**Background**
Ventilation cleaning firms need to see and clean the inside of ducts that a person can't enter. They need a small tracked duct inspection crawler, driven over a tether of about 30 m, with pictures both ways and compressed air for cleaning tools.

**Goals**
- Run at 0.2 m/s or more.
- Climb 40° in clean, dry sheet-metal duct, with a 1.5 kg tool arm and 10 N of tether drag.
- Clear 20 mm obstacles between the tracks.
- Give full-HD pictures forwards and backwards, with its own light.
- Let a worn track be changed on site with hand tools.

**Constraints**
- Volume: 120 a year.
- Size without arm: at most 310 mm long, 210 mm wide and 160 mm high.
- Mass without arm and tether: at most 7 kg.
- Loads: 667 N pressing on the body; a 470 N recovery pull through the tether's strain wire, which ends in a shackle with a 6 mm pin.
- Environment: -10 to 65 °C, dust, splashed wash water.
- Supply: the existing control case gives 24 V and 72 W, with two reversible motor outputs limited to 4.3 A each. The tether ends in a 12-pin MIL-DTL-26482 shell 14 plug.
- Air: 12.1 bar working, 17.2 bar at most. The hose ends in a quarter-inch ISO 6150-B socket, and tools have the matching plug.
- The arm stands on a horizontal pipe of 13.7 mm outside diameter.
- Cost: parts and assembly under €3,500 a vehicle, without case and tether.
- The maker is a small machine shop. Special tooling may cost €2,000 in all, and one fitter assembles each vehicle.

# The design

**What the duct asks of the drives**

I take 6.3 kg of vehicle and 1.5 kg of arm. On 40° the weight pulls back with 7.8 × 9.81 × sin 40° = 49 N, and the tether adds 10 N. At a belt pitch radius of 51.5 mm that is 59 / 2 × 0.0515 = 1.5 N m a side.

Recovery is the harder case. If the belts grip, a 470 N pull turns both drives backwards with 470 / 2 × 0.0515 = 12 N m each. So 12 N m sizes the drive parts, and the slope sizes the motor.

The 667 N, pressing on the middle of the body, puts with the weight (667 + 76) / 4 = 186 N on each wheel. A skid turn adds about 150 N sideways at the floor.

**Tracks from stock belts**

A moulded track of our own would use up the tooling money. A stock 240L100 timing belt, one inch wide with 64 teeth, comes endless. Its maker can cure 9.5 mm of natural rubber onto it and grind it.

Pulleys of 34 teeth put the axles 62 mm up. A body 68 mm high, centred on them, then clears the floor by 28 mm.

The pulleys are 27 mm wide, because these belts are sold from 24.6 to 26.2 mm wide. Separate flanges hold the belt in. They fall away at 15° beyond the pulley's rim, so the belt enters a wider mouth.

**Motors lengthwise**

Each gearmotor is 43 + 45 = 88 mm long. Two in line across the vehicle need 176 mm, and at the 210 mm limit the tracks leave about 140 mm. Staggered, they might fit, but then one track is driven at the nose and the other at the tail. I lay them side by side along the body and turn the corner with mitre gears. Both drives are then at the nose, and the tail is free for belt adjusters, board and tether socket.

The motor gives 24 mN m at 8,100 rpm. Through 164:1 and 68% efficiency that is 2.7 N m at 49 rpm, or 0.27 m/s. At the 12 N m peak the gearhead gives about 12.6 N m, against its 15.

The stock mitre gears have module 1.5 and 25 teeth. At their mean radius of 15.9 mm, 12 N m makes 750 N of tooth force. A gearhead's own shaft shouldn't carry that, so each pinion runs in a 3805 double-row bearing in the motor bracket. The gearhead then gives torque only.

**Cross shaft and its seal**

The output gear sits between a 6001 bearing in a flanged carrier and a 6800 in a web in the middle of the body. At worst, with the body's load over the nose, the 6001 carries 530 N from the gear, 550 N from the wheel and 350 N of belt pull at right angles: 1.1 kN, against a static rating of about 2.4. It alone locates the shaft, which floats in the 6800.

A 4 × 4 × 10 key drives the shaft at 2,000 N / (10 × 1.5) = 133 MPa. A 14 mm hexagon drives the pulley. One lock nut clamps pulley, sleeve, bearing, shim and gear against the shaft's head. The shim sets the backlash.

Grit would cut a groove in a soft shaft, so the double-lip seal runs on a hardened, ground 420 sleeve that can be replaced.

**Idlers that move**

The idler hub has room for 22 mm bearings only. I use two 6900s, 17 mm apart, the inner one in a boss that reaches into the adjuster's pocket. In a skid turn under full load the outer one carries 770 N upwards and 550 N of belt pull: 0.95 kN, against a static rating of 1.27.

The axle is pressed into a slider. An M5 jack screw draws the slider back from the tail, and two M5 screws lock it, reached through the pulley's windows. The belt comes taut at (609.6 - 323.85) / 2 = 142.9 mm between centres. Travel runs from 138.5 to 146.5 mm, which leaves 3.6 mm to tighten and 4.4 mm to slip a belt on.

**One billet for the body**

A folded shell with bolted blocks would put a carrier's bore and the 6800's seat in different pieces. A casting needs a pattern or die that the tooling limit won't bear. So the body is milled from one 6061-T6 billet in six set-ups. The roof is thick only where screws enter it, and deep bays over gears and motors take out mass.

The rest follows the same limit:
- Pulleys, carriers and bezels are turned in 6061, then milled or drilled; bracket, sliders, clamps and tether eye are milled in 6061.
- Shafts, seal sleeves, axles, hub washers and air tube are turned in stainless steel.
- Flanges and bearing keeper are laser-cut and tumbled, and the flanges' bevel is turned; the cover is profiled from plate, and its gasket is cut from foam.
- The loom guide, a closed tube with a foot, is printed in PA12 powder.
- Belts, gears, gearmotors, bearings, cameras and connectors are bought; the FR4 board is etched and reflowed.

**Air and tether**

Air stays outside the body, so a leak can't pressurise it. A stainless tube in the rear roof clamp takes the hose behind and a quick coupling in front. The front clamp is free for the arm's pipe.

The tether socket sits 79 mm above the floor, so that a straight plug up to 47 mm long clears the ground at the foot of a 40° slope; the buyer must still tell the length of the tether's own. The strain wire pulls on an eye low in the tail, and plug and hose hang slack.

**Leads past turning gears**

The nose camera and lamp leads must pass two pinions. They run through the nylon guide along the middle, through the web and a notch in the motor bracket, and are tied down at its end. The distribution board hangs on four brass standoffs behind the motors, its sockets facing the bottom cover. The standoffs also carry heat to the body.

**Putting it together**

Inner bearings go in first, then nose optics, guide and tether socket. The motor pack goes in from below. Each drive is built on the bench as a cartridge, pushed into the side wall and screwed in through the pulley's windows. Board, tail optics and cover follow, then idlers, belts, clamps and air line.

For a new track, the fitter takes off the outer flanges, eases the slider and slides the belt off sideways.

**Check against the brief**

Brakes and slipping clutches, both called for below, are still missing from the model that follows, and both hold up its release. With the longer body that they need, they may add 0.7 kg.

- Size: met as drawn. 274 mm from front belt to air plug at both ends of the adjusters' travel, 182 mm over the flange screws, 125 mm high over the rear clamp, and 146 mm over a fully slackened belt. The board lies right behind the motors, so brakes and clutches must find their length in the 36 mm that are left.
- Mass: open until brakes and clutches are chosen. As drawn, the pieces add up to about 6.3 kg, over my own budget of 5.65. The parts still missing may bring it to 7.0 kg, which leaves nothing in hand, and the slope's torque to 1.6 N m.
- Speed: met, 0.27 m/s at rated torque with 24 V at the motors, and an estimated 0.24 m/s after the tether's voltage drop.
- Slope: torque met, 1.5 of 2.7 N m. Grip is to be tested: 59 N along the slope against 59 N of normal force needs a friction coefficient of 1.0, which dust will deny. Even clean sheet leaves nothing in hand, so if the tread slips there, the belt's maker must cure on a softer, grippier rubber before release. Tipping is to be tested too: I estimate that the arm's centre must stay within 190 mm of the floor, so the arm is lowered on steep slopes.
- Obstacles: met, 28 mm.
- Body load: to be proof-loaded over the middle, where the idler axle is tightest, near 180 MPa, and annealed 303 yields from about 205. Over the tail each idler carries 667 / 2 + 19 = 353 N, but side forces at nose and tail balance in a skid turn, and the nose wheels, with 19 N each, can give only about 15 N. So 353 × 0.023 + 15 × 0.062 = 9 N m upright and 11 N m from belt pull bend the axle with 14 N m together, or about 140 MPa, and its outer bearing carries 0.7 kN.
- Recovery pull: missed as drawn. While both belts share it, the gearheads take 12 of their 15 N m, but one jammed track alone would take 24 N m, so it must be pulled more gently until each drive has a clutch between gearhead and pinion that slips between 8 and 10 N m; above 12, closed brakes would hold the vehicle against the full pull. Whether one fits there is to be worked out.
- Air: met. The coupling is rated at 20 bar, and the tube's thinnest wall sees 4 MPa.
- Supply: met at rated load, 2 × 26 + 12.5 = 65 W. A stall draws more. The board's resettable fuse in each motor lead trips at 3.7 A, and a long tether may hold the current just below that, so each motor output of the case must switch off after 3 s above 2 A. Whether it can be set so is to be asked of the buyer; if not, the board needs a cut-out of its own.
- Heat and cold: to be tested. In 65 °C air the motors' resettable fuses are estimated to hold 0.85 A. The slope takes 1.1 × 1.5 / 2.7 = 0.6 A, but full rated torque takes 1.1 A and isn't available for long there.
- Dust and wash water: to be tested.
- Pictures: full HD both ways, but the tether's plug and strain wire stand in part of the rear view. How much they hide is to be tested, and so is the light.
- Arm pipe: met, the clamp grips 13.2 to 14 mm.
- Track change: met, with hexagon keys.
- Tether and hose connections: met with standard parts. The eye's 8 mm hole takes the shackle's 6 mm pin, and under 470 N its foot sees 235 × 7.5 / (8 × 5² / 6) = 53 MPa, where 6061-T6 yields from about 240. The tool's plug is to be tried, since only 32 mm lie between the coupling's mouth and the front clamp.
- Cost: not costed. Before release, parts and the fitter's hours must be added up against €3,500, and any tools that the belt's maker charges for against €2,000. Stock belts and gears and the absence of moulds serve it.

There is no brake. On a slope, gear drag and shorted motors only slow the vehicle, so it could roll back onto someone at the duct's mouth. Each motor must get a brake that a spring closes when the current stops; its room, and its share of the 7 W that the supply has left, are to be worked out. Even braked tracks slide on 40° where dust brings the friction coefficient below tan 40° = 0.84, so nobody may stand below the vehicle.

I accept some trade-offs. A new nose lead means taking out the motor pack, and a new board means taking out the tail camera and lamps first. A drive pulley comes off only toward the shaft's inner end, so the whole cartridge must come out.

design.py (build123d, millimetres) builds the pieces and their assembly, and ends with product, the parts list, where each made piece names the folder of its shop programs. Its other words: bodies: what moves as one, the first standing still; joins: how the copies of a body hold; joints: a tree, each at 0 in the pose drawn; stops: copies that meet at the end of a range; couples: gears, screws, belts and cables; rolls: how it runs on the floor; cables: drawn only; order: each copy with the way it comes from, and how far; show: about six seconds of the product at work; along: threaded on before the wire is fixed; carries: the load of its use; yearly: how many are made in a year; spec: the ratings, loads, sizes and flows of such a product; drives: what moves each axis; tools: tool points with their payload. Part 1 of 3:

FILE: design.py
"""Tracked duct inspection crawler. The nose points to -y, the robot's left is +x."""
from functools import cache
from math import acos, asin, cos, degrees, hypot, pi, radians, sin, tan

from build123d import *


# ---- Tracks: 240L100 backed timing belts on ISO 5294 section L pulleys
WHEELBASE = 141.5
BELT_PITCH, BELT_TEETH, BELT_W = 9.525, 64, 25.4
BELT_TOOTH_H, BELT_TOOTH_W, BELT_BACK, CORD_DEPTH = 1.9, 4.65, 1.65, 0.38
TREAD_T = 9.5
FLANK = 20
PULLEY_TEETH, PULLEY_W = 34, 27  # the belt is sold 24.6 to 26.2 wide, and ISO 5294 asks 26.7 between flanges
PITCH_R = PULLEY_TEETH * BELT_PITCH / (2 * pi)
PULLEY_R = PITCH_R - CORD_DEPTH
GROOVE_DEPTH, GROOVE_W, GROOVE_TIP_R = 2.9, 5.2, 0.8
GROOVE_ROOT_R = 1.55  # rounder than the standard's root
AXLE_Z = PULLEY_R + BELT_BACK + TREAD_T
DRIVE_Y, IDLER_Y = -WHEELBASE / 2, WHEELBASE / 2
PULLEY_X = 60  # inner face of the pulleys
SPOKES = 6
SPOKE_ANGLES = {("drive", -1): 19, ("drive", 1): 35, ("idler", -1): 29, ("idler", 1): 10}
HUB_L, HUB_R, DISH_FLOOR_R, DISH_R, DISH_ROOT, SPOKE_EDGE = 14, 13.5, 14.5, 32, 2.5, 1
WINDOW_R, WINDOW_OUTER_W, WINDOW_INNER_W, WINDOW_CORNER = 39.5, 26.5, 8, 3.2
FLANGE_D, FLANGE_T, FLANGE_SCREW_R, LUG_R, LUG_FILLET = 108, 2, 37, 7.5, 2.5
FLANGE_FLARE = 15  # degrees: the belt's side falls away from the pulley's rim outward, and leads the belt in
FLANGE_LEAD = (FLANGE_D / 2 - PULLEY_R) * tan(radians(FLANGE_FLARE))
FLANGE_SCREW_L, FLANGE_THREAD = 10, 10
CLOCK_D, CLOCK_L, CLOCK_AT = 4, 6, (0, -45)  # one reamed hole under the outer flange clocks the two halves of the grooves to each other

# ---- Body; its origin is its middle, at the height of the axles
BODY_W, BODY_L, BODY_H, BEVEL, BOTTOM_BEVEL = 108, 234, 68, 2, 1
SIDE_X, END_Y, TOP_Z = BODY_W / 2, BODY_L / 2, BODY_H / 2
ROOM_X, ROOM_Y, ROOM_R = 43, 103, 8.5
PAD_Z, ROOF_Z = 21, 30  # the roof is thick where screws go into it
GEAR_BAY_Y, MOTOR_BAY_Y, SOCKET_BAY_X = -50, (-16, 62), 17
WAIST_X, WAIST_Y = 38, (40, 48)  # the room narrows behind the sliders' pockets
BOSS_X, BOSS_Y = 27.5, (66, 77.5)  # behind the sliders' lock screws
WEB_X, WEB_Y, WEB_Z, WEB_R = 9.5, 11.5, -12.5, 2  # carries the inner bearings
LOOM_HOLE_D, LOOM_Z = 9.5, 16  # for the loom guide
COVER_W, COVER_L, COVER_T, COVER_R, COVER_PLAY = 102.8, 228.8, 3, 6, 0.2
GASKET_T, REBATE_DEPTH, REBATE_W, GASKET_LIP = 1.5, 1, 5, 1  # closed-cell foam, squeezed by a third
TONGUE_X, TONGUE_L, TONGUE_RAMP = 45.2, 6, 4  # the ledge reaches in round the middle screws
LEDGE_Z = -TOP_Z + COVER_T
REBATE_Z = LEDGE_Z + REBATE_DEPTH
COVER_SCREW_X, COVER_SCREW_Y = 47.4, (-105, -35, 35, 105)
COVER_SCREWS = [(s * COVER_SCREW_X, y) for s in (-1, 1) for y in COVER_SCREW_Y]
M3_THREAD = 7.3
LEAD = 0.5  # lead-in of bores and shaft ends

# ---- Drive shaft, from the middle of the robot outward
SHAFT_D, SHAFT_FIT = 12, -0.02  # the main bearing's seat is ground to j5, a push fit
SHAFT_HEAD_D, SHAFT_HEAD_T, SHAFT_HEAD_PLAY, PULLER_THREAD = 19, 2.5, 0.2, 8
HEX_FLATS, HEX_FIT, HEX_D, HEX_X = 14, -0.03, 16, PULLEY_X + 0.3  # drives the pulley, at 32 MPa under 12 N m
SHAFT_END_X, SHAFT_THREAD_X, BEARING_X = 1, 18, 46
RELIEF_W, SHAFT_RELIEF_D, SHAFT_RELIEF_X = 2, 10.4, 33
KEY_W, KEY_SEAT, KEYWAY_R, KEY_L, KEY_X = 4, 2.5, 7.8, 10, 40.3  # DIN 6885 B, square ends: it bears over its whole length
MAIN_BEARING, SMALL_BEARING = (12, 28, 8), (10, 19, 5)  # 6001-2RS and 6800-2RS
SHAFT_NUT_FLATS, SHAFT_NUT_H, SHAFT_NUT_THREAD = 19, 12, 8.3  # DIN 985 M12 x 1, tightened to 20 N m
PRESS_SEAT = -0.012  # M7 in aluminium
SMALL_SEAT_D, WEB_BEARING_X, WEB_BORE_D = SMALL_BEARING[1] + PRESS_SEAT, 1.5, 15
# The 6800's outer ring lies between the web's shoulder and a circlip, and the shaft floats in its inner ring.
WEB_CLIP_X, WEB_CLIP_T, WEB_GROOVE_D, WEB_GROOVE_W = WEB_BEARING_X + SMALL_BEARING[2], 1, 20, 1.1  # the groove of DIN 472 for a 19 bore
SLEEVE_D, SLEEVE_BORE, SLEEVE_X = 20, 12.05, BEARING_X + MAIN_BEARING[2]
SLEEVE_L, SLEEVE_NECK_D, SLEEVE_NECK_L, SLEEVE_LEAD = PULLEY_X - SLEEVE_X, 17, 1.3, 0.8
SLEEVE_RING_D, SLEEVE_RING_W = 14.4, 2.2  # O-ring 12 x 1.5 between sleeve and shaft
CARRIER_X, CARRIER_D, CARRIER_FLANGE_D, CARRIER_FLANGE_T = 44, 42, 58, 3.5
CARRIER_NOSE_D, CARRIER_L, CARRIER_SHOULDER_D = 34, PULLEY_X - 0.5 - CARRIER_X, 26
CARRIER_FIT, CARRIER_SCREW_R, CARRIER_CLOCK = -0.04, 25, 57
CLIP_T, CLIP_GROOVE_D, CLIP_GROOVE_W = 1.2, 29.4, 1.3  # DIN 472
SEAL_W = 4  # 20 x 28 x 4, in the bearing's own H7 bore
RING_GROOVE_D, RING_GROOVE_W, RING_GROOVE_Z = 38.8, 2.7, 3.5  # O-ring 38 x 2

# ---- Mitre gears and gearmotors; a gear's lengths count from the cones' apex
MODULE, GEAR_TEETH, GEAR_FACE, BACKLASH = 1.5, 25, 8, 0.12
GEAR_TOE, GEAR_BACK, GEAR_BACK_D, GEAR_HUB_D, GEAR_HUB_END = 14.2, 22.5, 30, 25, 36  # the stock gear
MOTOR_X, SHIM_D, SHIM_T = 20.5, 16, 0.5  # the shim behind the output gear is chosen to set the backlash
GEAR_X, GEAR_CUT_HUB = MOTOR_X + GEAR_TOE, BEARING_X - SHIM_T - MOTOR_X
# A 3805-2RS double-row angular-contact bearing on the pinion's hub takes the mesh's side load, thrust and tilt: 780 N of its 5 kN at 12 N m.
# The gearhead's shaft has play in the pinion's bore, and gives torque only.
PINION_BEARING, PINION_FIT, PINION_PLAY, PINION_GROOVE_D = (25, 37, 10), 0.01, 0.05, 23.9
GEARHEAD_D, GEARHEAD_L, MOTOR_D, MOTOR_L, GEAR_RATIO = 38, 43, 32, 45, 164
PILOT_D, PILOT_L, GEARHEAD_SCREW_R, OUTPUT_D, OUTPUT_L = 20, 2, 14, 10, 29.5
PINION_KEY = (3, 20, 25)  # width, length, middle
MOTOR_NOSE_D, MOTOR_NOSE_L = 26, 4  # M26 x 0.75, screws into the gearhead
TERMINAL_X, TERMINAL_Z = 4, -9
BRACKET_W, BRACKET_H, BRACKET_T = 84, 42, 8
HUB_ROOM_D, HUB_ROOM_L, HUB_END_PLAY = 34, 3, 1  # behind the bearing, for the pinion's circlip and the end of its hub
BRACKET_FRONT = BRACKET_T + HUB_ROOM_L + PINION_BEARING[2]
HEEL_L, HEEL_PLAY, DOWEL_SLOT = 10, 0.6, 1  # the heel bears on the roof against the gears' tipping moment
GEARHEAD_Y = DRIVE_Y + GEAR_BACK + BRACKET_FRONT
BRACKET_Y = GEARHEAD_Y - BRACKET_T / 2
BRACKET_SCREW_X, BRACKET_THREAD, NOTCH_W, NOTCH_Z = 37.8, 9.1, 10, LOOM_Z - 5
GEARHEAD_HEAD_D, GEARHEAD_HEAD_DEPTH, GEARHEAD_HOLE_D = 5.8, 4, 3.2
DOWEL_D, DOWEL_L, DOWEL_HOLE, DOWEL_SLIP, DOWEL_SLIP_L = 4, 10, 6, 0.03, 5
KEEPER_T, KEEPER_BORE, KEEPER_TOP, KEEPER_SCREWS = 1.5, 33.6, -3, [(-37, -16.5), (37, -16.5)]

# ---- Loom guide: a closed tube takes the nose leads through the web, over the pinions and through the bracket
GUIDE_D, GUIDE_BORE, GUIDE_EDGE, GUIDE_Y = 9, 7, 0.45, DRIVE_Y - WEB_Y - 2
FOOT_Y, FOOT_W, FOOT_L, FOOT_T, FOOT_R, FOOT_SCREW_X = 20, 26, 8, 2.5, 2, 9  # screwed to a pad of the roof, over the motors
GUIDE_L = FOOT_Y + FOOT_L / 2 - GUIDE_Y
GUTTER_L, GUTTER_TOP, BEAD_D, BEAD_L = 7, -1.2, 11, 2  # its end is an open gutter, whose bead keeps the tie on
TIE_W, TIE_T, TIE_HEAD, TIE_TOP = 2.5, 1, 4, -0.3

# ---- Idlers and belt adjusters
HUB_X = PULLEY_X + HUB_L
IDLER_BEARING, IDLER_SUNK, IDLER_FLOAT = (10, 22, 6), 0.6, 0.2  # two 6900-2RS, 17 apart, with end float between shoulder and washer
IDLER_BOSS_D, IDLER_BOSS_L, IDLER_BORE_D = 26, 9.5, 19  # the hub reaches into the slider's pocket
IDLER_SEAT_D, IDLER_BEARING_X = IDLER_BEARING[1] + PRESS_SEAT, (PULLEY_X - IDLER_BOSS_L, HUB_X - IDLER_SUNK - IDLER_BEARING[2])
SLIDER_X, SLIDER_T, SLIDER_L, SLIDER_H, SLIDER_R = 40, 9.5, 28, 49.8, 4.5
TAIL_L, TAIL_H, SLIDER_PLAY = 30, 14, 0.1
# The belt comes taut 1.4 behind the idler as drawn: that leaves 3.6 of take-up, and 4.4 of slack to slide it on with the outer flanges off.
SLACKEN, TIGHTEN = 3, 5  # travel forward and back
LOCK_Z, LOCK_SEAT, LOCK_SLOT_W, LOCK_HEAD_W, LOCK_THREAD = 18.5, 8.5, 5.5, 9.5, 8.8  # a key reaches them through the idler's windows
LOCK_Y, LOCK_SLOT_L = sum(BOSS_Y) / 2, SLACKEN + TIGHTEN + 0.4
LOCK_SLOT_AT = LOCK_Y - IDLER_Y + (SLACKEN - TIGHTEN) / 2
JACK_X, JACK_L, JACK_THREAD = SLIDER_X + SLIDER_T / 2, 25, 15.5
AXLE_ROOT_D, AXLE_PRESS, AXLE_FIT, AXLE_HEAD_D, AXLE_HEAD_T = 16, 0.04, -0.01, 19, 1.3
AXLE_SUNK, AXLE_HEAD_PLAY, AXLE_END_X, AXLE_RELIEF_D, ABUTMENT_D = 0.2, 0.4, HUB_X + 10.5, 4.5, 13
AXLE_SHOULDER_X = HUB_X - IDLER_SUNK + IDLER_FLOAT
WASHER_D, WASHER_T, WASHER_STEP, WASHER_BORE = 19, 1.9, 0.8, 6.2

# ---- Cameras and lamps, alike in nose (-1) and tail (1)
EYE_Z, LAMP_X = {-1: 15, 1: -8.5}, 29.5
CAMERA_D, CAMERA_HEAD_L, CAMERA_TAIL_D, CAMERA_L, CAMERA_PLAY = 21.5, 9, 16, 22, 0.1
CAMERA_SEAM = 0.3  # the bevel of its seat
CAMERA_FLAT_R, CAMERA_FLAT_W, CAMERA_FLAT_AT = 9.75, 4.6, 5.7  # a set screw from below bears here, and holds the horizon level
CAMERA_THREAD, CAMERA_SCREW_L = 8, 6
CAMERA_GROOVE_D, CAMERA_GROOVE_W, CAMERA_GROOVE_AT = 13.7, 2.1, 11.8  # O-ring 13.5 x 1.5
BEZEL_D, BEZEL_H, BEZEL_MOUTH_D, BEZEL_BORE_D = 23, 3.5, 20, 15.2
SCALLOPS, SCALLOP_R, SCALLOP_DEPTH = 6, 6, 0.8
LAMP_THREAD_D, BEZEL_TAIL, BEZEL_RELIEF_D, BEZEL_RELIEF_W = 20, 5, 18.6, 1.5  # M20 x 1
LAMP_THREAD, LAMP_SEAT, LED_SEAT = 6.5, 8.1, 11.2  # depths
LENS_D, LENS_RIM_D, LENS_RIM_T, LENS_DOME = 15, 18.6, 1.9, 2
LED_D, LED_T, LED_POCKET_D, LED_SCREW_R, LED_WIRE_D = 14, 1.5, 14.4, 4.6, 3

# ---- Tether receptacle: MIL-DTL-26482 shell 14, high in the tail, so that a straight plug 47 long clears the floor at 40 degrees
SOCKET_Z, SOCKET_FLANGE, SOCKET_HOLES, SOCKET_FLANGE_T = 17, 28.6, 23, 1.6
SOCKET_BARREL_D, SOCKET_BORE_D, SOCKET_GASKET_T, SOCKET_GAP = 20.9, 21.5, 1, 0.8

# ---- Tether eye: the tether's strain wire is shackled here, low in the tail, and plug and air hose hang slack
TOW_Z, TOW_W, TOW_T, TOW_FOOT, TOW_FILLET = -24.5, 40, 8, 5, 2.5
TOW_R, TOW_HOLE_D, TOW_HOLE_AT, TOW_SCREW_X, TOW_THREAD = 7.5, 8, 6.5, 15, 8.5

# ---- Top clamps and air line
CLAMP_Y = (-35.7, 108)
CLAMP_BASE_W, CLAMP_CAP_W, CLAMP_T, CLAMP_H = 100, 66, 14, 14
CLAMP_BASE_SCREW_X, CLAMP_CAP_SCREW_X, CLAMP_HEAD_D, CLAMP_HEAD_DEPTH = 43, 25, 11, 6
CLAMP_EDGE, CLAMP_HEAD_EDGE = 0.3, 0.2  # bevels round both faces, which draw the seam and the bore's rim, and on the counterbores
CLAMP_NIP, CLAMP_THREAD = 0.4, 9.3  # each half stops short of the tube's middle, so a clamp grips pipe of 13.2 to 14
TUBE_D, TUBE_BORE, NPT_PITCH, NPT_L, NPT_ROOT_D = 13.7, 5.5, 1.411, 10, 11  # 1/4-18 NPT, its root at the tip
TUBE_BODY_D, TUBE_NOSE_L, COLLAR_L, NECK_L = 16, 15, 2.5, CLAMP_T + 0.2
PLUG_L, PLUG_D, PLUG_NECK_D = 23.6, 11.8, 7.9  # ISO 6150-B quarter-inch plug
COUPLING_Y, COUPLING_L, COUPLING_D, COUPLING_NOSE_R = 3, 55, 24, 1.5
AIR_Z = TOP_Z + CLAMP_H + CLAMP_NIP
TUBE_Y = COUPLING_Y + COUPLING_L - NPT_L
NECK_Z = CLAMP_Y[1] - NECK_L / 2 - TUBE_Y
TUBE_L = NECK_Z + NECK_L + COLLAR_L

# ---- Distribution board, sockets facing the cover
BOARD_W, BOARD_L, BOARD_T, BOARD_Y, BOARD_R, BOARD_CORNER = 73, 36, 1.6, 84, 2, 7
BOARD_NECK_W, BOARD_NECK_L = 53, 13  # between the bosses
BOARD_NOTCH_W, BOARD_NOTCH_L = 36, 9  # clears the tail camera, and passes the receptacle's wires as the board goes in
BOARD_HOLES, BOARD_HOLE_D, STANDOFF_L = [(s * x, y) for x, y in ((22.5, -14), (29, 12.5)) for s in (-1, 1)], 3.2, 20
BOARD_Z = PAD_Z - STANDOFF_L
# Headers: pins in a row, rows, pitch, and the housing's length, width, height and mated height
HEADERS = {"tether": (6, 2, 3, 21.6, 7.4, 9.9, 17), "motor": (2, 1, 3, 9.6, 4.4, 9.9, 17),
           "camera": (4, 1, 2, 9.9, 4.5, 6, 8), "lamp": (2, 1, 2, 5.9, 4.5, 6, 8)}
# Middle of each header's pins on the board, whose x is the robot's -x
HEADER_AT = {"J1": ("tether", 0, -4), "J2": ("motor", 11.5, -14), "J3": ("motor", -11.5, -14),
             "J4": ("camera", 0, -14), "J5": ("camera", -17.5, 4.5), "J6": ("lamp", 22, -6), "J7": ("lamp", -22, -6),
             "J8": ("lamp", 32, 3), "J9": ("lamp", -32, 3)}

PITCHES = {2: 0.4, 3: 0.5, 4: 0.7, 5: 0.8, 6: 1}
CLEARANCE = {2: 2.2, 3: 3.4, 4: 4.5, 5: 5.5}
SUNK_M3_D = 6.8  # takes an ISO 10642 head
UP = (Align.CENTER, Align.CENTER, Align.MIN)
DOWN = (Align.CENTER, Align.CENTER, Align.MAX)


# ---------------------------------------------------------------- features

def drill_depth(d, thread):
    """Full-size depth of the hole under a blind thread."""
    return thread + 1.5 * PITCHES[d] + 0.1


def drill_point(d):
    return d / 2 * tan(radians(20))


class Turned(BasePartObject):
    """A body of revolution about z, from its (diameter, z) corners."""

    def __init__(self, corners, mode=Mode.ADD):
        wire = Wire.make_polygon([(d / 2, 0, z) for d, z in corners])
        super().__init__(Solid.revolve(Face(wire), 360, Axis.Z), mode=mode)


class Bore(Turned):
    """A stepped hole from its (diameter, depth) steps, with a lead-in at its mouth and the drill's point at its end."""

    def __init__(self, *steps, lead=0, point=False):
        corners, top = [(0, 0)] + [(steps[0][0] + 2 * lead, 0)] * bool(lead), lead
        for d, depth in steps:
            corners, top = corners + [(d, -top), (d, -depth)], depth
        super().__init__(corners + [(0, -top - point * drill_point(steps[-1][0]))], mode=Mode.SUBTRACT)


class Tapped(Bore):
    """A blind tapped hole."""

    def __init__(self, d, thread):
        super().__init__((d, thread), (d - PITCHES[d], drill_depth(d, thread)), point=True)


def face_at(origin, outward, x_dir):
    return Plane(origin=origin, x_dir=x_dir, z_dir=outward)


def side_face(side, x, y):
    """A side of the body; its x runs toward the tail."""
    return face_at((side * x, y, 0), (side, 0, 0), (0, 1, 0))


def end_face(end, x, z, depth=0):
    """The nose (-1) or the tail (1); its x is the robot's."""
    return face_at((x, end * (END_Y - depth), z), (0, end, 0), (1, 0, 0))


def underside(z):
    return face_at((0, 0, z), (0, 0, -1), (1, 0, 0))


def mirrored(half):
    """A closed outline of (x, y, radius) corners from its half at +x."""
    return half + [(-x, y, r) for x, y, r in reversed(half)]


def rounded_outline(corners):
    """A face from (x, y, radius) corners."""
    with BuildSketch(mode=Mode.PRIVATE) as outline:
        Polygon(*[(x, y) for x, y, _ in corners], align=None)
        for x, y, r in corners:
            if r:
                fillet(outline.vertices().sort_by_distance((x, y, 0))[0], r)
    return outline.sketch


def polar(r, angle):
    return r * cos(radians(angle)), r * sin(radians(angle))


def hexagon(across_flats):
    return RegularPolygon(across_flats / 2, 6, major_radius=False)


# ---------------------------------------------------------------- body, cover, bracket

BODY_OUTLINE = mirrored([(SIDE_X - BEVEL, -END_Y, 0), (SIDE_X, BEVEL - END_Y, 0), (SIDE_X, END_Y - BEVEL, 0), (SIDE_X - BEVEL, END_Y, 0)])
RECESS = mirrored([(COVER_W / 2 + COVER_PLAY, s * (COVER_L / 2 + COVER_PLAY), COVER_R) for s in (-1, 1)])
WAIST = [(ROOM_X, WAIST_Y[0], ROOM_R), (WAIST_X, WAIST_Y[1], ROOM_R)]
ROOM = mirrored([(ROOM_X, -ROOM_Y, ROOM_R), *WAIST, (WAIST_X, BOSS_Y[0], ROOM_R), (BOSS_X, BOSS_Y[0], 1),
                 (BOSS_X, BOSS_Y[1], 1), (WAIST_X, BOSS_Y[1], ROOM_R), (WAIST_X, ROOM_Y, ROOM_R)])
WEB = mirrored([(WEB_X, DRIVE_Y - WEB_Y, WEB_R), (WEB_X, DRIVE_Y + WEB_Y, WEB_R)])
GUIDE_PAD = mirrored([(FOOT_W / 2, FOOT_Y + s * FOOT_L / 2, FOOT_R) for s in (-1, 1)])
BAYS = [mirrored([(ROOM_X, -ROOM_Y, ROOM_R), (ROOM_X, GEAR_BAY_Y, ROOM_R), (WEB_X, GEAR_BAY_Y, ROOM_R), WEB[0]]),
        mirrored([(ROOM_X, MOTOR_BAY_Y[0], ROOM_R), *WAIST, (WAIST_X, MOTOR_BAY_Y[1], ROOM_R), (SOCKET_BAY_X, MOTOR_BAY_Y[1], 2), (SOCKET_BAY_X, ROOM_Y, ROOM_R)])]


def rebate(play=0):
    """Outline of the gasket's rebate, which runs inside the cover's screws."""
    x, y, r, tongue = ROOM_X + REBATE_W - play, ROOM_Y + REBATE_W - play, ROOM_R + REBATE_W - play, TONGUE_X - play
    ramp, flat = TONGUE_L / 2 + TONGUE_RAMP, TONGUE_L / 2
    tongues = [corner for at in COVER_SCREW_Y[1:-1] for corner in ((x, at - ramp, 3.5), (tongue, at - flat, 2), (tongue, at + flat, 2), (x, at + ramp, 3.5))]
    return rounded_outline(mirrored([(x, -y, r), *tongues, (x, y, r)]))


def tee(front, shoulder, tail, half_h, half_tail, r_neck):
    """Outline of the slider and of its pocket; x runs toward the tail, from the idler's axis."""
    half = [(front, -half_h, SLIDER_R), (shoulder, -half_h, SLIDER_R), (shoulder, -half_tail, r_neck), (tail, -half_tail, SLIDER_R)]
    return half + [(x, -y, r) for x, y, r in reversed(half)]


SLIDER = tee(-SLIDER_L / 2, SLIDER_L / 2, TAIL_L, SLIDER_H / 2, TAIL_H / 2, SLIDER_R)
SLIDER_POCKET = tee(-SLIDER_L / 2 - SLACKEN, SLIDER_L / 2 + TIGHTEN, TAIL_L + TIGHTEN + 1, SLIDER_H / 2 + SLIDER_PLAY, TAIL_H / 2 + 0.4, SLIDER_R)
JACK_HOLE_L = END_Y - IDLER_Y - TAIL_L
CARRIER_SCREWS = [polar(CARRIER_SCREW_R, 180 - CARRIER_CLOCK - k * 360 / SPOKES) for k in range(SPOKES)]  # (y, z)
SOCKET_SCREWS = [(i * SOCKET_HOLES / 2, SOCKET_Z + j * SOCKET_HOLES / 2) for i in (-1, 1) for j in (-1, 1)]
STANDOFFS = [(x, BOARD_Y + y) for x, y in BOARD_HOLES]
GUIDE_SCREWS = [(s * FOOT_SCREW_X, FOOT_Y) for s in (-1, 1)]
LAMPS = [(end, side) for end in (-1, 1) for side in (-1, 1)]


def lamp_wire_x(side):
    """The lamps' leads leave toward the middle."""
    return side * (LAMP_X - LED_SCREW_R)


def camera_screw_hole(end):
    """Depths, from the cover's ledge, at which the set screw's thread begins and meets the camera's bore."""
    bore = EYE_Z[end] - CAMERA_D / 2 - LEDGE_Z
    return bore - CAMERA_THREAD, bore


def make_body():
    wall = END_Y - ROOM_Y
    with BuildPart() as body:
        extrude(Plane.XY.offset(-TOP_Z) * rounded_outline(BODY_OUTLINE), BODY_H)
        chamfer(body.edges().group_by(Axis.Z)[-1], BEVEL)
        chamfer(body.edges().group_by(Axis.Z)[0], BOTTOM_BEVEL)
        # Cover recess, gasket rebate, the room inside, its bays, the bearing web and the loom guide's pad
        extrude(Plane.XY.offset(-TOP_Z) * rounded_outline(RECESS), LEDGE_Z + TOP_Z, mode=Mode.SUBTRACT)
        extrude(Plane.XY.offset(LEDGE_Z) * rebate(), REBATE_DEPTH, mode=Mode.SUBTRACT)
        extrude(Plane.XY.offset(LEDGE_Z) * rounded_outline(ROOM), PAD_Z - LEDGE_Z, mode=Mode.SUBTRACT)
        for bay in BAYS:
            extrude(Plane.XY.offset(PAD_Z) * rounded_outline(bay), ROOF_Z - PAD_Z, mode=Mode.SUBTRACT)
        extrude(Plane.XY.offset(WEB_Z) * rounded_outline(WEB), PAD_Z - WEB_Z)
        extrude(Plane.XY.offset(PAD_Z) * rounded_outline(GUIDE_PAD), ROOF_Z - PAD_Z)
        # Holes from below
        with Locations(*[underside(LEDGE_Z).location * Pos(x, -y) for x, y in COVER_SCREWS]):
            Tapped(3, M3_THREAD)
        with Locations(*[underside(PAD_Z).location * Pos(x, -y) for x, y in STANDOFFS + GUIDE_SCREWS]):
            Tapped(3, M3_THREAD)
        with Locations(underside(PAD_Z).location * Pos(0, -BRACKET_Y)):
            with GridLocations(2 * BRACKET_SCREW_X, 0, 2, 1):
                Tapped(4, BRACKET_THREAD)
            with GridLocations(2 * MOTOR_X, 0, 2, 1):
                Bore((DOWEL_D, DOWEL_HOLE + LEAD), point=True)
        # Clamp screws in the top
        with Locations(*[(s * CLAMP_BASE_SCREW_X, y, TOP_Z) for s in (-1, 1) for y in CLAMP_Y]):
            Tapped(5, CLAMP_THREAD)
        for side in (-1, 1):
            # Carrier bore and, in line with it, the seat in the web with its circlip groove
            with Locations(side_face(side, SIDE_X, DRIVE_Y)):
                Bore((CARRIER_D, SIDE_X - ROOM_X + 0.5), lead=LEAD)
                with Locations(*[(y, side * z) for y, z in CARRIER_SCREWS]):
                    Tapped(3, M3_THREAD)
            with Locations(side_face(side, WEB_X, DRIVE_Y)):
                Bore((SMALL_SEAT_D, WEB_X - WEB_CLIP_X - WEB_GROOVE_W), (WEB_GROOVE_D, WEB_X - WEB_CLIP_X),
                     (SMALL_SEAT_D, WEB_X - WEB_BEARING_X), (WEB_BORE_D, WEB_X), lead=0.3)
            # Belt adjuster
            extrude(side_face(side, SLIDER_X, IDLER_Y) * rounded_outline(SLIDER_POCKET), SIDE_X - SLIDER_X, mode=Mode.SUBTRACT)
            with Locations(side_face(side, SLIDER_X, LOCK_Y)), GridLocations(0, 2 * LOCK_Z, 1, 2):
                Tapped(5, LOCK_THREAD)
            with Locations(end_face(1, side * JACK_X, 0)):
                Bore((CLEARANCE[5], JACK_HOLE_L))
        # Cameras, lamps, the tether's receptacle and its eye
        for end, z in EYE_Z.items():
            with Locations(end_face(end, 0, z)):
                Bore((CAMERA_D + CAMERA_PLAY, CAMERA_HEAD_L), (CAMERA_TAIL_D + CAMERA_PLAY, wall), lead=CAMERA_SEAM)
            with Locations(end_face(end, 0, z, CAMERA_HEAD_L)):
                Bore((CAMERA_TAIL_D + CAMERA_PLAY, 1), lead=LEAD)
            start, bore = camera_screw_hole(end)
            with Locations(underside(LEDGE_Z).location * Pos(0, -end * (END_Y - CAMERA_FLAT_AT))):
                Bore((CLEARANCE[4], start), (4, bore + 1))
        with Locations(*[end_face(end, side * LAMP_X, EYE_Z[end]) for end, side in LAMPS]):
            Bore((LAMP_THREAD_D, LAMP_THREAD), (LAMP_THREAD_D - 1, LAMP_SEAT), (LED_POCKET_D, LED_SEAT))
            with GridLocations(0, 2 * LED_SCREW_R, 1, 2):
                Bore((2, wall + 0.5))
        with Locations(*[end_face(end, lamp_wire_x(side), EYE_Z[end]) for end, side in LAMPS]):
            Bore((LED_WIRE_D, wall + 0.5))
        with Locations(end_face(-1, 0, LOOM_Z, END_Y + DRIVE_Y - WEB_Y)):
            Bore((LOOM_HOLE_D, 2 * WEB_Y + LEAD), point=True)
        with Locations(end_face(1, 0, SOCKET_Z)):
            Bore((SOCKET_BORE_D, wall + 0.3), lead=LEAD)
        with Locations(*[end_face(1, x, z) for x, z in SOCKET_SCREWS]):
            Tapped(3, M3_THREAD)
        with Locations(end_face(1, 0, TOW_Z)), GridLocations(2 * TOW_SCREW_X, 0, 2, 1):
            Tapped(4, TOW_THREAD)
    return body.part


TOW_EYE = mirrored([(TOW_W / 2, 0, 0), (TOW_W / 2, TOW_FOOT, 1), (TOW_R, TOW_FOOT, TOW_FILLET), (TOW_R, TOW_HOLE_AT + TOW_R, TOW_R - 1.5)])


def make_tether_eye():
    """y = 0 bears on the tail."""
    with BuildPart() as eye:
        extrude(rounded_outline(TOW_EYE), TOW_T / 2, both=True)
        with Locations((0, TOW_HOLE_AT)):
            Hole(TOW_HOLE_D / 2)
        chamfer(eye.edges().filter_by(Plane.XY), LEAD)
        with Locations(face_at((0, TOW_FOOT, 0), (0, 1, 0), (1, 0, 0))), GridLocations(2 * TOW_SCREW_X, 0, 2, 1):
            Bore((CLEARANCE[4], TOW_FOOT))
    return eye.part


def make_bottom_cover():
    with BuildPart() as cover:
        with BuildSketch():
            RectangleRounded(COVER_W, COVER_L, COVER_R)
        extrude(amount=COVER_T)
        with Locations(*[(x, y, COVER_T) for x, y in COVER_SCREWS]):
            Bore((CLEARANCE[3], COVER_T), lead=(SUNK_M3_D - CLEARANCE[3]) / 2)
    return cover.part


def make_cover_gasket():
    with BuildPart() as gasket:
        with BuildSketch():
            add(rebate(COVER_PLAY))
            RectangleRounded(2 * (ROOM_X - GASKET_LIP), 2 * (ROOM_Y - GASKET_LIP), ROOM_R, mode=Mode.SUBTRACT)
        extrude(amount=GASKET_T)
    return gasket.part


BRACKET = mirrored([(BRACKET_W / 2, -BRACKET_H / 2, 0.5), (BRACKET_W / 2, PAD_Z, 0.5), (NOTCH_W / 2, PAD_Z, 2), (NOTCH_W / 2, NOTCH_Z, 4.5)])
GEARHEAD_SCREWS = [polar(GEARHEAD_SCREW_R, 45 + 90 * k) for k in range(4)]
BRACKET_TOP = face_at((0, PAD_Z, BRACKET_T / 2), (0, 1, 0), (1, 0, 0))


def dowel_slot():
    """The second dowel only clocks the bracket."""
    with BuildSketch(BRACKET_TOP, mode=Mode.PRIVATE) as slot, Locations((MOTOR_X, 0)):
        SlotCenterToCenter(DOWEL_SLOT, DOWEL_D + DOWEL_SLIP)
    return slot.sketch


def make_motor_bracket():
    """Its y is up in the robot; the gearheads bear on z = 0, and the pinions' bearings go in from the front."""
    room = PINION_BEARING[2] + HUB_ROOM_L
    with BuildPart() as bracket:
        extrude(Plane.XY.offset(-HEEL_L) * rounded_outline(BRACKET), HEEL_L + BRACKET_FRONT)
        with Locations(underside(-HEEL_L)), GridLocations(2 * MOTOR_X, 0, 2, 1):
            Bore((GEARHEAD_D + HEEL_PLAY, HEEL_L), lead=0.3)
        with Locations(underside(0)), GridLocations(2 * MOTOR_X, 0, 2, 1):
            Bore((PILOT_D, BRACKET_T), lead=0.3)
        with Locations((0, 0, BRACKET_FRONT)):
            with GridLocations(2 * MOTOR_X, 0, 2, 1):
                Bore(PINION_BEARING[1:], (HUB_ROOM_D, room), (GEAR_HUB_D + HUB_END_PLAY, room + HUB_END_PLAY), lead=0.3)
            with Locations(*KEEPER_SCREWS):
                Tapped(3, M3_THREAD)
        with Locations((-MOTOR_X, 0, BRACKET_T), (MOTOR_X, 0, BRACKET_T)), Locations(*GEARHEAD_SCREWS):
            Bore((GEARHEAD_HEAD_D, GEARHEAD_HEAD_DEPTH), (GEARHEAD_HOLE_D, BRACKET_T))
        with Locations(BRACKET_TOP):
            with GridLocations(2 * BRACKET_SCREW_X, 0, 2, 1):
                Bore((CLEARANCE[4], BRACKET_H))
            with Locations((-MOTOR_X, 0)):
                Bore((DOWEL_D + DOWEL_SLIP, DOWEL_SLIP_L), (DOWEL_D - 0.2, DOWEL_SLIP_L + 0.6), point=True)
        extrude(dowel_slot(), -DOWEL_SLIP_L, mode=Mode.SUBTRACT)
    return bracket.part


def make_bearing_keeper():
    """Slides up behind the pinions' teeth, and holds both outer rings in the bracket."""
    with BuildPart() as keeper:
        with BuildSketch() as plate:
            with Locations((0, KEEPER_TOP)):
                Rectangle(BRACKET_W, BRACKET_H / 2 + KEEPER_TOP, align=(Align.CENTER, Align.MAX))
            with GridLocations(2 * MOTOR_X, 0, 2, 1):
                Circle(KEEPER_BORE / 2, mode=Mode.SUBTRACT)
            fillet(plate.vertices().filter_by(lambda v: abs(v.X) != MOTOR_X), 1)
            with Locations(*KEEPER_SCREWS):
                Circle(CLEARANCE[3] / 2, mode=Mode.SUBTRACT)
        extrude(amount=KEEPER_T)
    return keeper.part


def make_loom_guide():
    """z = 0 is its mouth, in front of the web, and its y is up. The leads are tied down in the gutter at its end."""
    r, bore, end, pad = GUIDE_D / 2, GUIDE_BORE / 2, GUIDE_L + GUTTER_L, PAD_Z - LOOM_Z
    wall = [(bore, 0, GUIDE_EDGE), (r, 0, GUIDE_EDGE), (r, end - BEAD_L, 0), (BEAD_D / 2, end - BEAD_L, 0), (BEAD_D / 2, end, GUIDE_EDGE), (bore, end, 3 * GUIDE_EDGE)]
    foot = face_at((0, pad - FOOT_T, GUIDE_L - FOOT_L / 2), (0, -1, 0), (1, 0, 0))
    with BuildPart() as guide:
        with BuildSketch(foot):
            RectangleRounded(FOOT_W, FOOT_L, FOOT_R)
            with GridLocations(2 * FOOT_SCREW_X, 0, 2, 1):
                Circle(CLEARANCE[3] / 2, mode=Mode.SUBTRACT)
        extrude(amount=-FOOT_T)
        with BuildSketch(foot):
            Rectangle(GUIDE_D, FOOT_L)
        extrude(amount=pad - FOOT_T)
        Cylinder(bore, end, align=UP, mode=Mode.SUBTRACT)
        revolve(Plane.XZ * rounded_outline(wall), Axis.Z)
        with Locations((0, GUTTER_TOP, GUIDE_L)):
            Box(2 * BEAD_D, BEAD_D, GUTTER_L, align=(Align.CENTER, Align.MIN, Align.MIN), mode=Mode.SUBTRACT)
    return guide.part


# ---------------------------------------------------------------- pulleys, flanges, belts

WINDOW_ANGLE = degrees(asin(WINDOW_OUTER_W / 2 / WINDOW_R))


def groove_corners(outside=0):
    """One pulley groove, on the +x axis; outside carries its flanks on past the rim."""
    lean, rim = tan(radians(FLANK)), (PULLEY_R ** 2 - GROOVE_W ** 2 / 4) ** 0.5
    root = GROOVE_W / 2 - (rim - PULLEY_R + GROOVE_DEPTH) * lean
    half = [(rim + outside, -GROOVE_W / 2 - outside * lean, 0), (PULLEY_R - GROOVE_DEPTH, -root, GROOVE_ROOT_R)]
    return half + [(x, -y, r) for x, y, r in reversed(half)]


@cache
def toothed_outline():
    with BuildSketch(mode=Mode.PRIVATE) as outline:
        Circle(PULLEY_R)
        with PolarLocations(0, PULLEY_TEETH):
            add(rounded_outline(groove_corners(1)[::-1]), mode=Mode.SUBTRACT)
        fillet([v for v in outline.vertices() if hypot(v.X, v.Y) > PULLEY_R - 0.01], GROOVE_TIP_R)
    return outline.sketch


def window_outline():
    """The opening between two spokes, on the +x axis."""
    with BuildSketch(mode=Mode.PRIVATE) as window:
        with BuildLine():
            Polyline(polar(WINDOW_R, WINDOW_ANGLE), (HUB_R, WINDOW_INNER_W / 2), (HUB_R, -WINDOW_INNER_W / 2), polar(WINDOW_R, -WINDOW_ANGLE))
            CenterArc((0, 0), WINDOW_R, -WINDOW_ANGLE, 2 * WINDOW_ANGLE)
        make_face()
        fillet(window.vertices(), WINDOW_CORNER)
    return window.sketch


def dish_section():
    """What is turned out of a pulley's outer side; x is the radius, y the height."""
    with BuildSketch(mode=Mode.PRIVATE) as dish:
        with BuildLine():
            Polyline((DISH_R, PULLEY_W), (0, PULLEY_W), (0, HUB_L), (DISH_FLOOR_R, HUB_L))
            TangentArc((DISH_R, PULLEY_W), (DISH_FLOOR_R, HUB_L), tangent=(-1, 0))
        make_face()
        fillet(dish.vertices().sort_by_distance((DISH_FLOOR_R, HUB_L, 0))[0], DISH_ROOT)
    return dish.sketch


@cache
def pulley_blank():
    """What both pulleys share. z = 0 is the inner face; a spoke and a groove lie on +x."""
    with BuildPart(mode=Mode.PRIVATE) as pulley:
        extrude(toothed_outline(), PULLEY_W, dir=(0, 0, 1))
        revolve(Plane.XZ * dish_section(), Axis.Z, mode=Mode.SUBTRACT)
        with BuildSketch():
            with PolarLocations(0, SPOKES, 180 / SPOKES):
                add(window_outline())
        extrude(amount=PULLEY_W, mode=Mode.SUBTRACT)
        fillet([edge for edge in pulley.edges(Select.LAST) if min((edge @ 0).Z, (edge @ 1).Z) > HUB_L / 2], SPOKE_EDGE)
        with Locations((0, 0, PULLEY_W)), PolarLocations(FLANGE_SCREW_R, SPOKES):
            Bore((5, FLANGE_THREAD), (5 - PITCHES[5], PULLEY_W - FLANGE_THREAD), (5, PULLEY_W))
        with Locations((*CLOCK_AT, PULLEY_W)):
            Bore((CLOCK_D, CLOCK_L), (CLOCK_D - 0.2, CLOCK_L + 0.6), point=True)
    return pulley.part


def make_drive_pulley():
    with BuildPart() as pulley:
        add(pulley_blank())
        with Locations((0, 0, HUB_L)):
            Bore((SHAFT_HEAD_D + SHAFT_HEAD_PLAY, SHAFT_HEAD_T))
        with BuildSketch():
            hexagon(HEX_FLATS)
        extrude(amount=HUB_L, mode=Mode.SUBTRACT)
    return pulley.part


def make_idler_pulley():
    with BuildPart() as pulley:
        add(pulley_blank())
        Cylinder(IDLER_BOSS_D / 2, IDLER_BOSS_L, align=DOWN)
        with Locations((0, 0, HUB_L)):
            Bore((IDLER_SEAT_D, IDLER_SUNK + IDLER_BEARING[2]), (IDLER_BORE_D, HUB_L + IDLER_BOSS_L), lead=0.3)
        with Locations(underside(-IDLER_BOSS_L)):
            Bore((IDLER_SEAT_D, IDLER_BEARING[2]), lead=0.3)
    return pulley.part


def flange_opening():
    with BuildSketch(mode=Mode.PRIVATE) as opening:
        Circle(WINDOW_R)
        with PolarLocations(FLANGE_SCREW_R, SPOKES):
            Circle(LUG_R, mode=Mode.SUBTRACT)
        fillet([v for v in opening.vertices() if abs(hypot(v.X, v.Y) - WINDOW_R) < 0.01], LUG_FILLET)
    return opening.sketch


def make_flange():
    """z = 0 lies on the pulley."""
    with BuildPart() as flange:
        with BuildSketch():
            Circle(FLANGE_D / 2)
            add(flange_opening(), mode=Mode.SUBTRACT)
            with PolarLocations(FLANGE_SCREW_R, SPOKES):
                Circle(CLEARANCE[5] / 2, mode=Mode.SUBTRACT)
        extrude(amount=FLANGE_T)
        Turned([(2 * PULLEY_R, 0), (FLANGE_D, 0), (FLANGE_D, FLANGE_LEAD)], mode=Mode.SUBTRACT)
    return flange.part


def arch_angle():
    """Half the angle of the upper run, which arches by as much as the belt is longer than a taut one."""
    spare, low, high = BELT_TEETH * BELT_PITCH - 2 * pi * PITCH_R - WHEELBASE, 0.01, 1
    for _ in range(40):
        a = (low + high) / 2
        low, high = (a, high) if WHEELBASE * a / sin(a) < spare else (low, a)
    return a


ARCH = arch_angle()
ARCH_R, ARCH_DROP = WHEELBASE / 2 / sin(ARCH), WHEELBASE / 2 / tan(ARCH)
WRAP = PITCH_R * (pi - ARCH)


def on_belt(s):
    """Point and outward angle of the pitch line, s from under the drive pulley toward the idler. x runs to the tail, y up."""
    if s < WHEELBASE:
        return (DRIVE_Y + s, -PITCH_R), -90
    runs = [(WRAP, (IDLER_Y, 0), PITCH_R), (2 * ARCH * (ARCH_R + PITCH_R), (0, -ARCH_DROP), ARCH_R + PITCH_R), (2 * WRAP, (DRIVE_Y, 0), PITCH_R)]
    s, angle = s - WHEELBASE, -pi / 2
    for length, (x, y), r in runs:
        angle += min(s, length) / r
        if s <= length:
            return (x + r * cos(angle), y + r * sin(angle)), degrees(angle)
        s -= length


def belt_loop(r):
    """The face inside the line that rounds the pulleys at radius r."""
    dx, dy = r * sin(ARCH), r * cos(ARCH)
    with BuildSketch(mode=Mode.PRIVATE) as loop:
        with BuildLine():
            Line((DRIVE_Y, -r), (IDLER_Y, -r))
            ThreePointArc((IDLER_Y, -r), (IDLER_Y + r, 0), (IDLER_Y + dx, dy))
            ThreePointArc((IDLER_Y + dx, dy), (0, ARCH_R - ARCH_DROP + r), (DRIVE_Y - dx, dy))
            ThreePointArc((DRIVE_Y - dx, dy), (DRIVE_Y - r, 0), (DRIVE_Y, -r))
        make_face()
    return loop.sketch


def make_timing_belt():
    tip = BELT_TOOTH_W / 2 - BELT_TOOTH_H * tan(radians(FLANK))
    root = BELT_TOOTH_W / 2 + CORD_DEPTH * tan(radians(FLANK))
    tooth = rounded_outline([(0, -root, 0), (0, root, 0), (-CORD_DEPTH - BELT_TOOTH_H, tip, 0), (-CORD_DEPTH - BELT_TOOTH_H, -tip, 0)])
    with BuildPart() as belt:
        with BuildSketch():
            add(belt_loop(PULLEY_R + BELT_BACK))
            add(belt_loop(PULLEY_R), mode=Mode.SUBTRACT)
            with Locations(*[Location(*on_belt(k * BELT_PITCH)) for k in range(BELT_TEETH)]):
                add(tooth)
        extrude(amount=BELT_W / 2, both=True)
    return belt.part


def make_tread():
    """The belt's maker cures this backing onto it as a round ring, and grinds it; the track takes this shape on its pulleys only."""
    with BuildPart() as tread:
        with BuildSketch():
            add(belt_loop(AXLE_Z))
            add(belt_loop(PULLEY_R + BELT_BACK), mode=Mode.SUBTRACT)
        extrude(amount=BELT_W / 2, both=True)
    return tread.part


def meshed(kind, side):
    """Angle of a pulley's first spoke, from forward toward up, at which its grooves take the belt's teeth."""
    step = 360 / PULLEY_TEETH
    first = -90 if kind == "drive" else -90 - degrees(-WHEELBASE % BELT_PITCH / PITCH_R)
    off = lambda a: abs((a - SPOKE_ANGLES[kind, side] + 180 / SPOKES) % (360 / SPOKES) - 180 / SPOKES)
    return min((first + k * step for k in range(PULLEY_TEETH // 2)), key=off)


# ---------------------------------------------------------------- drive shaft and carrier

def shaft_profile():
    """(diameter, z) along the drive shaft, from its inner end."""
    z = lambda x: x - SHAFT_END_X
    stub, slip, head = SMALL_BEARING[0] + SHAFT_FIT, SHAFT_D + SHAFT_FIT, z(HUB_X - SHAFT_HEAD_T)
    return [(stub - 2 * LEAD, 0), (stub, LEAD), (stub, z(SHAFT_THREAD_X)), (SHAFT_D, z(SHAFT_THREAD_X) + 1),
            (SHAFT_D, z(SHAFT_RELIEF_X)), (SHAFT_RELIEF_D, z(SHAFT_RELIEF_X)), (SHAFT_RELIEF_D, z(SHAFT_RELIEF_X) + RELIEF_W),
            (slip, z(SHAFT_RELIEF_X) + RELIEF_W), (slip, z(BEARING_X) - LEAD), (SHAFT_D, z(BEARING_X)), (SHAFT_D, z(SLEEVE_X)), (slip, z(SLEEVE_X) + LEAD),
            (slip, z(HEX_X)), (HEX_FLATS - 0.4, z(HEX_X)), (HEX_D, z(HEX_X) + 1), (HEX_D, head), (SHAFT_HEAD_D, head), (SHAFT_HEAD_D, z(HUB_X))]


def make_drive_shaft():
    length = HUB_X - SHAFT_END_X
    with BuildPart() as shaft:
        Turned([(0, 0), *shaft_profile(), (0, length)])
        with BuildSketch(Plane.XY.offset(HEX_X - SHAFT_END_X)):
            Circle(SHAFT_HEAD_D / 2)
            RegularPolygon((HEX_FLATS + HEX_FIT) / 2, 6, major_radius=False, mode=Mode.SUBTRACT)
        extrude(amount=HUB_X - SHAFT_HEAD_T - HEX_X, mode=Mode.SUBTRACT)
        with Locations((0, 0, length)):
            Tapped(5, PULLER_THREAD)
        with BuildSketch(face_at((SHAFT_D / 2 - KEY_SEAT, 0, KEY_X - SHAFT_END_X), (1, 0, 0), (0, 0, 1))):
            SlotCenterToCenter(KEY_L, KEY_W)
        extrude(amount=KEY_SEAT, mode=Mode.SUBTRACT)
    return shaft.part


def bush(bore, d, length, edge=0.2):
    with BuildPart() as part:
        Cylinder(d / 2, length, align=UP)
        Hole(bore / 2)
        if edge:
            chamfer(part.edges().filter_by(GeomType.CIRCLE), edge)
    return part.part


def sleeve_profile():
    """(diameter, z) along the seal sleeve's outside: its neck passes the circlip, and its cone leads the seal on."""
    return [(SLEEVE_NECK_D, 0), (SLEEVE_NECK_D, SLEEVE_NECK_L), (SLEEVE_D - 2 * LEAD, SLEEVE_NECK_L), (SLEEVE_D, SLEEVE_NECK_L + SLEEVE_LEAD), (SLEEVE_D, SLEEVE_L)]


def make_seal_sleeve():
    """Hardened to 50 HRC and plunge-ground where the lips run."""
    with BuildPart() as sleeve:
        Turned([(0, 0), *sleeve_profile(), (0, SLEEVE_L)])
        with Locations((0, 0, SLEEVE_L)):
            Bore((SLEEVE_RING_D, SLEEVE_RING_W), (SLEEVE_BORE, SLEEVE_L), lead=0.3)
    return sleeve.part

def make_bearing_carrier():
    """z = 0 is its inner end. Bearing, circlip and seal go in from the outer end."""
    spigot, flange_z = CARRIER_D + CARRIER_FIT, SIDE_X - CARRIER_X
    clip, bore = CARRIER_X + CARRIER_L - SLEEVE_X, MAIN_BEARING[1]
    with BuildPart() as carrier:
        Turned([(0, 0), (spigot - 2 * LEAD, 0), (spigot, LEAD), (spigot, RING_GROOVE_Z), (RING_GROOVE_D, RING_GROOVE_Z),
                (RING_GROOVE_D, RING_GROOVE_Z + RING_GROOVE_W), (spigot, RING_GROOVE_Z + RING_GROOVE_W), (spigot, flange_z),
                (CARRIER_FLANGE_D, flange_z), (CARRIER_FLANGE_D, flange_z + CARRIER_FLANGE_T), (CARRIER_NOSE_D, flange_z + CARRIER_FLANGE_T),
                (CARRIER_NOSE_D, CARRIER_L), (0, CARRIER_L)])
        with Locations((0, 0, CARRIER_L)):
            Bore((bore, clip - CLIP_GROOVE_W), (CLIP_GROOVE_D, clip), (bore, clip + MAIN_BEARING[2]), (CARRIER_SHOULDER_D, CARRIER_L), lead=LEAD)
        with Locations((0, 0, flange_z + CARRIER_FLANGE_T)), PolarLocations(CARRIER_SCREW_R, SPOKES):
            Bore((CLEARANCE[3], CARRIER_FLANGE_T), lead=(SUNK_M3_D - CLEARANCE[3]) / 2)
    return carrier.part


# ---------------------------------------------------------------- idler axle and slider

def make_slider():
    """z = 0 lies on the floor of its pocket; x runs toward the tail."""
    with BuildPart() as slider:
        extrude(rounded_outline(SLIDER), SLIDER_T)
        for z, width in ((0, LOCK_SLOT_W), (LOCK_SEAT, LOCK_HEAD_W)):
            with BuildSketch(Plane.XY.offset(z)), Locations((LOCK_SLOT_AT, 0)), GridLocations(0, 2 * LOCK_Z, 1, 2):
                SlotCenterToCenter(LOCK_SLOT_L, width)
            extrude(amount=SLIDER_T, mode=Mode.SUBTRACT)
        with Locations(underside(0)):
            Bore((AXLE_HEAD_D + AXLE_HEAD_PLAY, AXLE_HEAD_T + AXLE_SUNK), (AXLE_ROOT_D, SLIDER_T))
        with Locations(face_at((TAIL_L, 0, JACK_X - SLIDER_X), (1, 0, 0), (0, 1, 0))):
            Tapped(5, JACK_THREAD)
    return slider.part


AXLE_X = SLIDER_X + AXLE_SUNK


def axle_profile():
    """(diameter, z) along the idler axle, from its head."""
    z = lambda x: x - AXLE_X
    press, seat, root = AXLE_ROOT_D + AXLE_PRESS, IDLER_BEARING[0] + AXLE_FIT, z(SLIDER_X + SLIDER_T)
    abutment, shoulder = z(IDLER_BEARING_X[0]), z(AXLE_SHOULDER_X)
    return [(AXLE_HEAD_D, 0), (AXLE_HEAD_D, AXLE_HEAD_T), (press, AXLE_HEAD_T), (press, root - LEAD), (press - LEAD, root), (ABUTMENT_D, root), (ABUTMENT_D, abutment),
            (seat, abutment), (seat, shoulder - 0.3), (seat - 0.6, shoulder), (AXLE_RELIEF_D, shoulder), (AXLE_RELIEF_D, shoulder + RELIEF_W),
            (6, shoulder + RELIEF_W), (6, z(AXLE_END_X) - 0.7), (4.6, z(AXLE_END_X))]


def make_idler_axle():
    with BuildPart() as axle:
        Turned([(0, 0), *axle_profile(), (0, AXLE_END_X - AXLE_X)])
    return axle.part


def make_hub_washer():
    """The nuts clamp it to the axle's shoulder, not to the bearings; its step faces the inner ring only."""
    with BuildPart() as washer:
        Turned([(WASHER_BORE, 0), (ABUTMENT_D, 0), (ABUTMENT_D, WASHER_STEP), (WASHER_D, WASHER_STEP), (WASHER_D, WASHER_T), (WASHER_BORE, WASHER_T)])
    return washer.part


# ---------------------------------------------------------------- clamps, air tube, lamp bezel

def clamp_block(width, bore_z, screw_x):
    with BuildPart(mode=Mode.PRIVATE) as block:
        Box(width, CLAMP_T, CLAMP_H, align=UP)
        with Locations(face_at((0, -CLAMP_T / 2, bore_z), (0, -1, 0), (1, 0, 0))):
            Bore((TUBE_D, CLAMP_T))
        chamfer(block.edges().filter_by(Plane.XZ), CLAMP_EDGE)
        with Locations((0, 0, CLAMP_H)), GridLocations(2 * screw_x, 0, 2, 1):
            Bore((CLAMP_HEAD_D, CLAMP_HEAD_DEPTH), (CLEARANCE[5], CLAMP_H), lead=CLAMP_HEAD_EDGE)
    return block.part


def make_clamp_base():
    with BuildPart() as base:
        add(clamp_block(CLAMP_BASE_W, CLAMP_H + CLAMP_NIP, CLAMP_BASE_SCREW_X))
        with Locations((0, 0, CLAMP_H)), GridLocations(2 * CLAMP_CAP_SCREW_X, 0, 2, 1):
            Bore((5, CLAMP_H))
    return base.part


def make_clamp_cap():
    with BuildPart() as cap:
        add(clamp_block(CLAMP_CAP_W, -CLAMP_NIP, CLAMP_CAP_SCREW_X))
    return cap.part


def plug_profile():
    """(diameter, z) of the ISO 6150-B plug on the air tube, from the collar to the tip."""
    tip = TUBE_L + PLUG_L
    return [(PLUG_D, tip - PLUG_L), (PLUG_D, tip - 15), (PLUG_NECK_D, tip - 13), (PLUG_NECK_D, tip - 10.4), (PLUG_D - 0.8, tip - 8.9),
            (PLUG_D - 0.8, tip - 6.9), (PLUG_NECK_D, tip - 5.4), (PLUG_NECK_D, tip - LEAD), (PLUG_NECK_D - 2 * LEAD, tip)]


def make_air_tube():
    """z = 0 is its threaded front end. The clamp lies in its neck, between a shoulder and a collar that take pull and push."""
    with BuildPart() as tube:
        # The pipe thread is cut on its 1:16 taper and drawn straight
        Turned([(TUBE_BORE, 0), (TUBE_D - 2, 0), (TUBE_D, 1), (TUBE_D, TUBE_NOSE_L), (TUBE_BODY_D, TUBE_NOSE_L + 1), (TUBE_BODY_D, NECK_Z),
                (TUBE_D, NECK_Z), (TUBE_D, NECK_Z + NECK_L), (TUBE_BODY_D, NECK_Z + NECK_L), (TUBE_BODY_D, TUBE_L), *plug_profile(), (TUBE_BORE, plug_profile()[-1][1])])
    return tube.part


def make_lamp_bezel():
    """z = 0 bears on the body. The scallops take a crown key."""
    with BuildPart() as bezel:
        Turned([(BEZEL_BORE_D, -BEZEL_TAIL), (LAMP_THREAD_D - 1.2, -BEZEL_TAIL), (LAMP_THREAD_D, 0.6 - BEZEL_TAIL), (LAMP_THREAD_D, -BEZEL_RELIEF_W),
                (BEZEL_RELIEF_D, -BEZEL_RELIEF_W), (BEZEL_RELIEF_D, 0), (BEZEL_D, 0), (BEZEL_D, BEZEL_H - LEAD), (BEZEL_D - 2 * LEAD, BEZEL_H),
                (BEZEL_MOUTH_D, BEZEL_H), (BEZEL_BORE_D, 0)])
        with Locations((0, 0, BEZEL_H - SCALLOP_DEPTH + SCALLOP_R)), PolarLocations(BEZEL_D / 2, SCALLOPS):
            Cylinder(SCALLOP_R, BEZEL_D - BEZEL_BORE_D, rotation=(0, 90, 0), mode=Mode.SUBTRACT)
    return bezel.part


BOARD = mirrored([(BOARD_NECK_W / 2, -BOARD_L / 2, BOARD_R), (BOARD_NECK_W / 2, BOARD_NECK_L - BOARD_L / 2, BOARD_R),
                  (BOARD_W / 2, BOARD_NECK_L - BOARD_L / 2, BOARD_CORNER), (BOARD_W / 2, BOARD_L / 2, BOARD_CORNER),
                  (BOARD_NOTCH_W / 2, BOARD_L / 2, BOARD_R), (BOARD_NOTCH_W / 2, BOARD_L / 2 - BOARD_NOTCH_L, BOARD_R)])


def make_board():
    with BuildPart() as board:
        with BuildSketch():
            add(rounded_outline(BOARD))
            with Locations(*BOARD_HOLES):
                Circle(BOARD_HOLE_D / 2, mode=Mode.SUBTRACT)
        extrude(amount=BOARD_T)
    return board.part


# ---------------------------------------------------------------- bought: gears and gearmotors

def mitre_gear(hub_end, hub_d):
    """A stock straight bevel gear of 45 degrees, with hardened teeth and a soft hub that its supplier bores, keys and faces to order.
    Its apex is the origin, a gap lies on +x."""
    k, pitch_r = cos(pi / 4), MODULE * GEAR_TEETH / 2
    cone = pitch_r / k
    toe = 1 - GEAR_FACE / cone
    heel = lambda h: (pitch_r + h * k, pitch_r - h * k)
    involute = lambda r: tan(a := acos(min(1, cone * cos(radians(20)) / r))) - a

    def flank(h, way, z):
        angle = ((pi * MODULE + BACKLASH) / 4 / cone + involute(cone + h) - involute(cone)) / k
        r = heel(h)[0] * z / heel(h)[1]
        return r * cos(angle), way * r * sin(angle), z

    def gap(z):
        sides = [[flank(h * MODULE, way, z) for h in (-1.25, 0, 1.15)] for way in (-1, 1)]
        return Wire([*(Edge.make_three_point_arc(*s) for s in sides), Edge.make_line(sides[0][0], sides[1][0]), Edge.make_line(sides[0][2], sides[1][2])])

    (tip_r, tip_z), (root_r, root_z) = heel(MODULE), heel(-1.55 * MODULE)
    with BuildPart(mode=Mode.PRIVATE) as gear:
        Turned([(0, GEAR_TOE), (2 * toe * root_r, GEAR_TOE), (2 * toe * tip_r, toe * tip_z), (2 * tip_r, tip_z), (2 * root_r, root_z),
                (GEAR_BACK_D, root_z), (GEAR_BACK_D, GEAR_BACK), (hub_d, GEAR_BACK), (hub_d, hub_end - 0.3), (hub_d - 0.6, hub_end), (0, hub_end)])
        with PolarLocations(0, GEAR_TEETH):
            add(Solid.make_loft([gap(toe * tip_z - 1), gap(root_z + 1)], ruled=True), mode=Mode.SUBTRACT)
    return gear.part


def make_output_gear():
    with BuildPart() as gear:
        add(mitre_gear(GEAR_CUT_HUB, GEAR_HUB_D))
        Hole(SHAFT_D / 2)
        Box(KEYWAY_R, KEY_W, GEAR_CUT_HUB, align=(Align.MIN, Align.CENTER, Align.MIN), mode=Mode.SUBTRACT)
    return gear.part
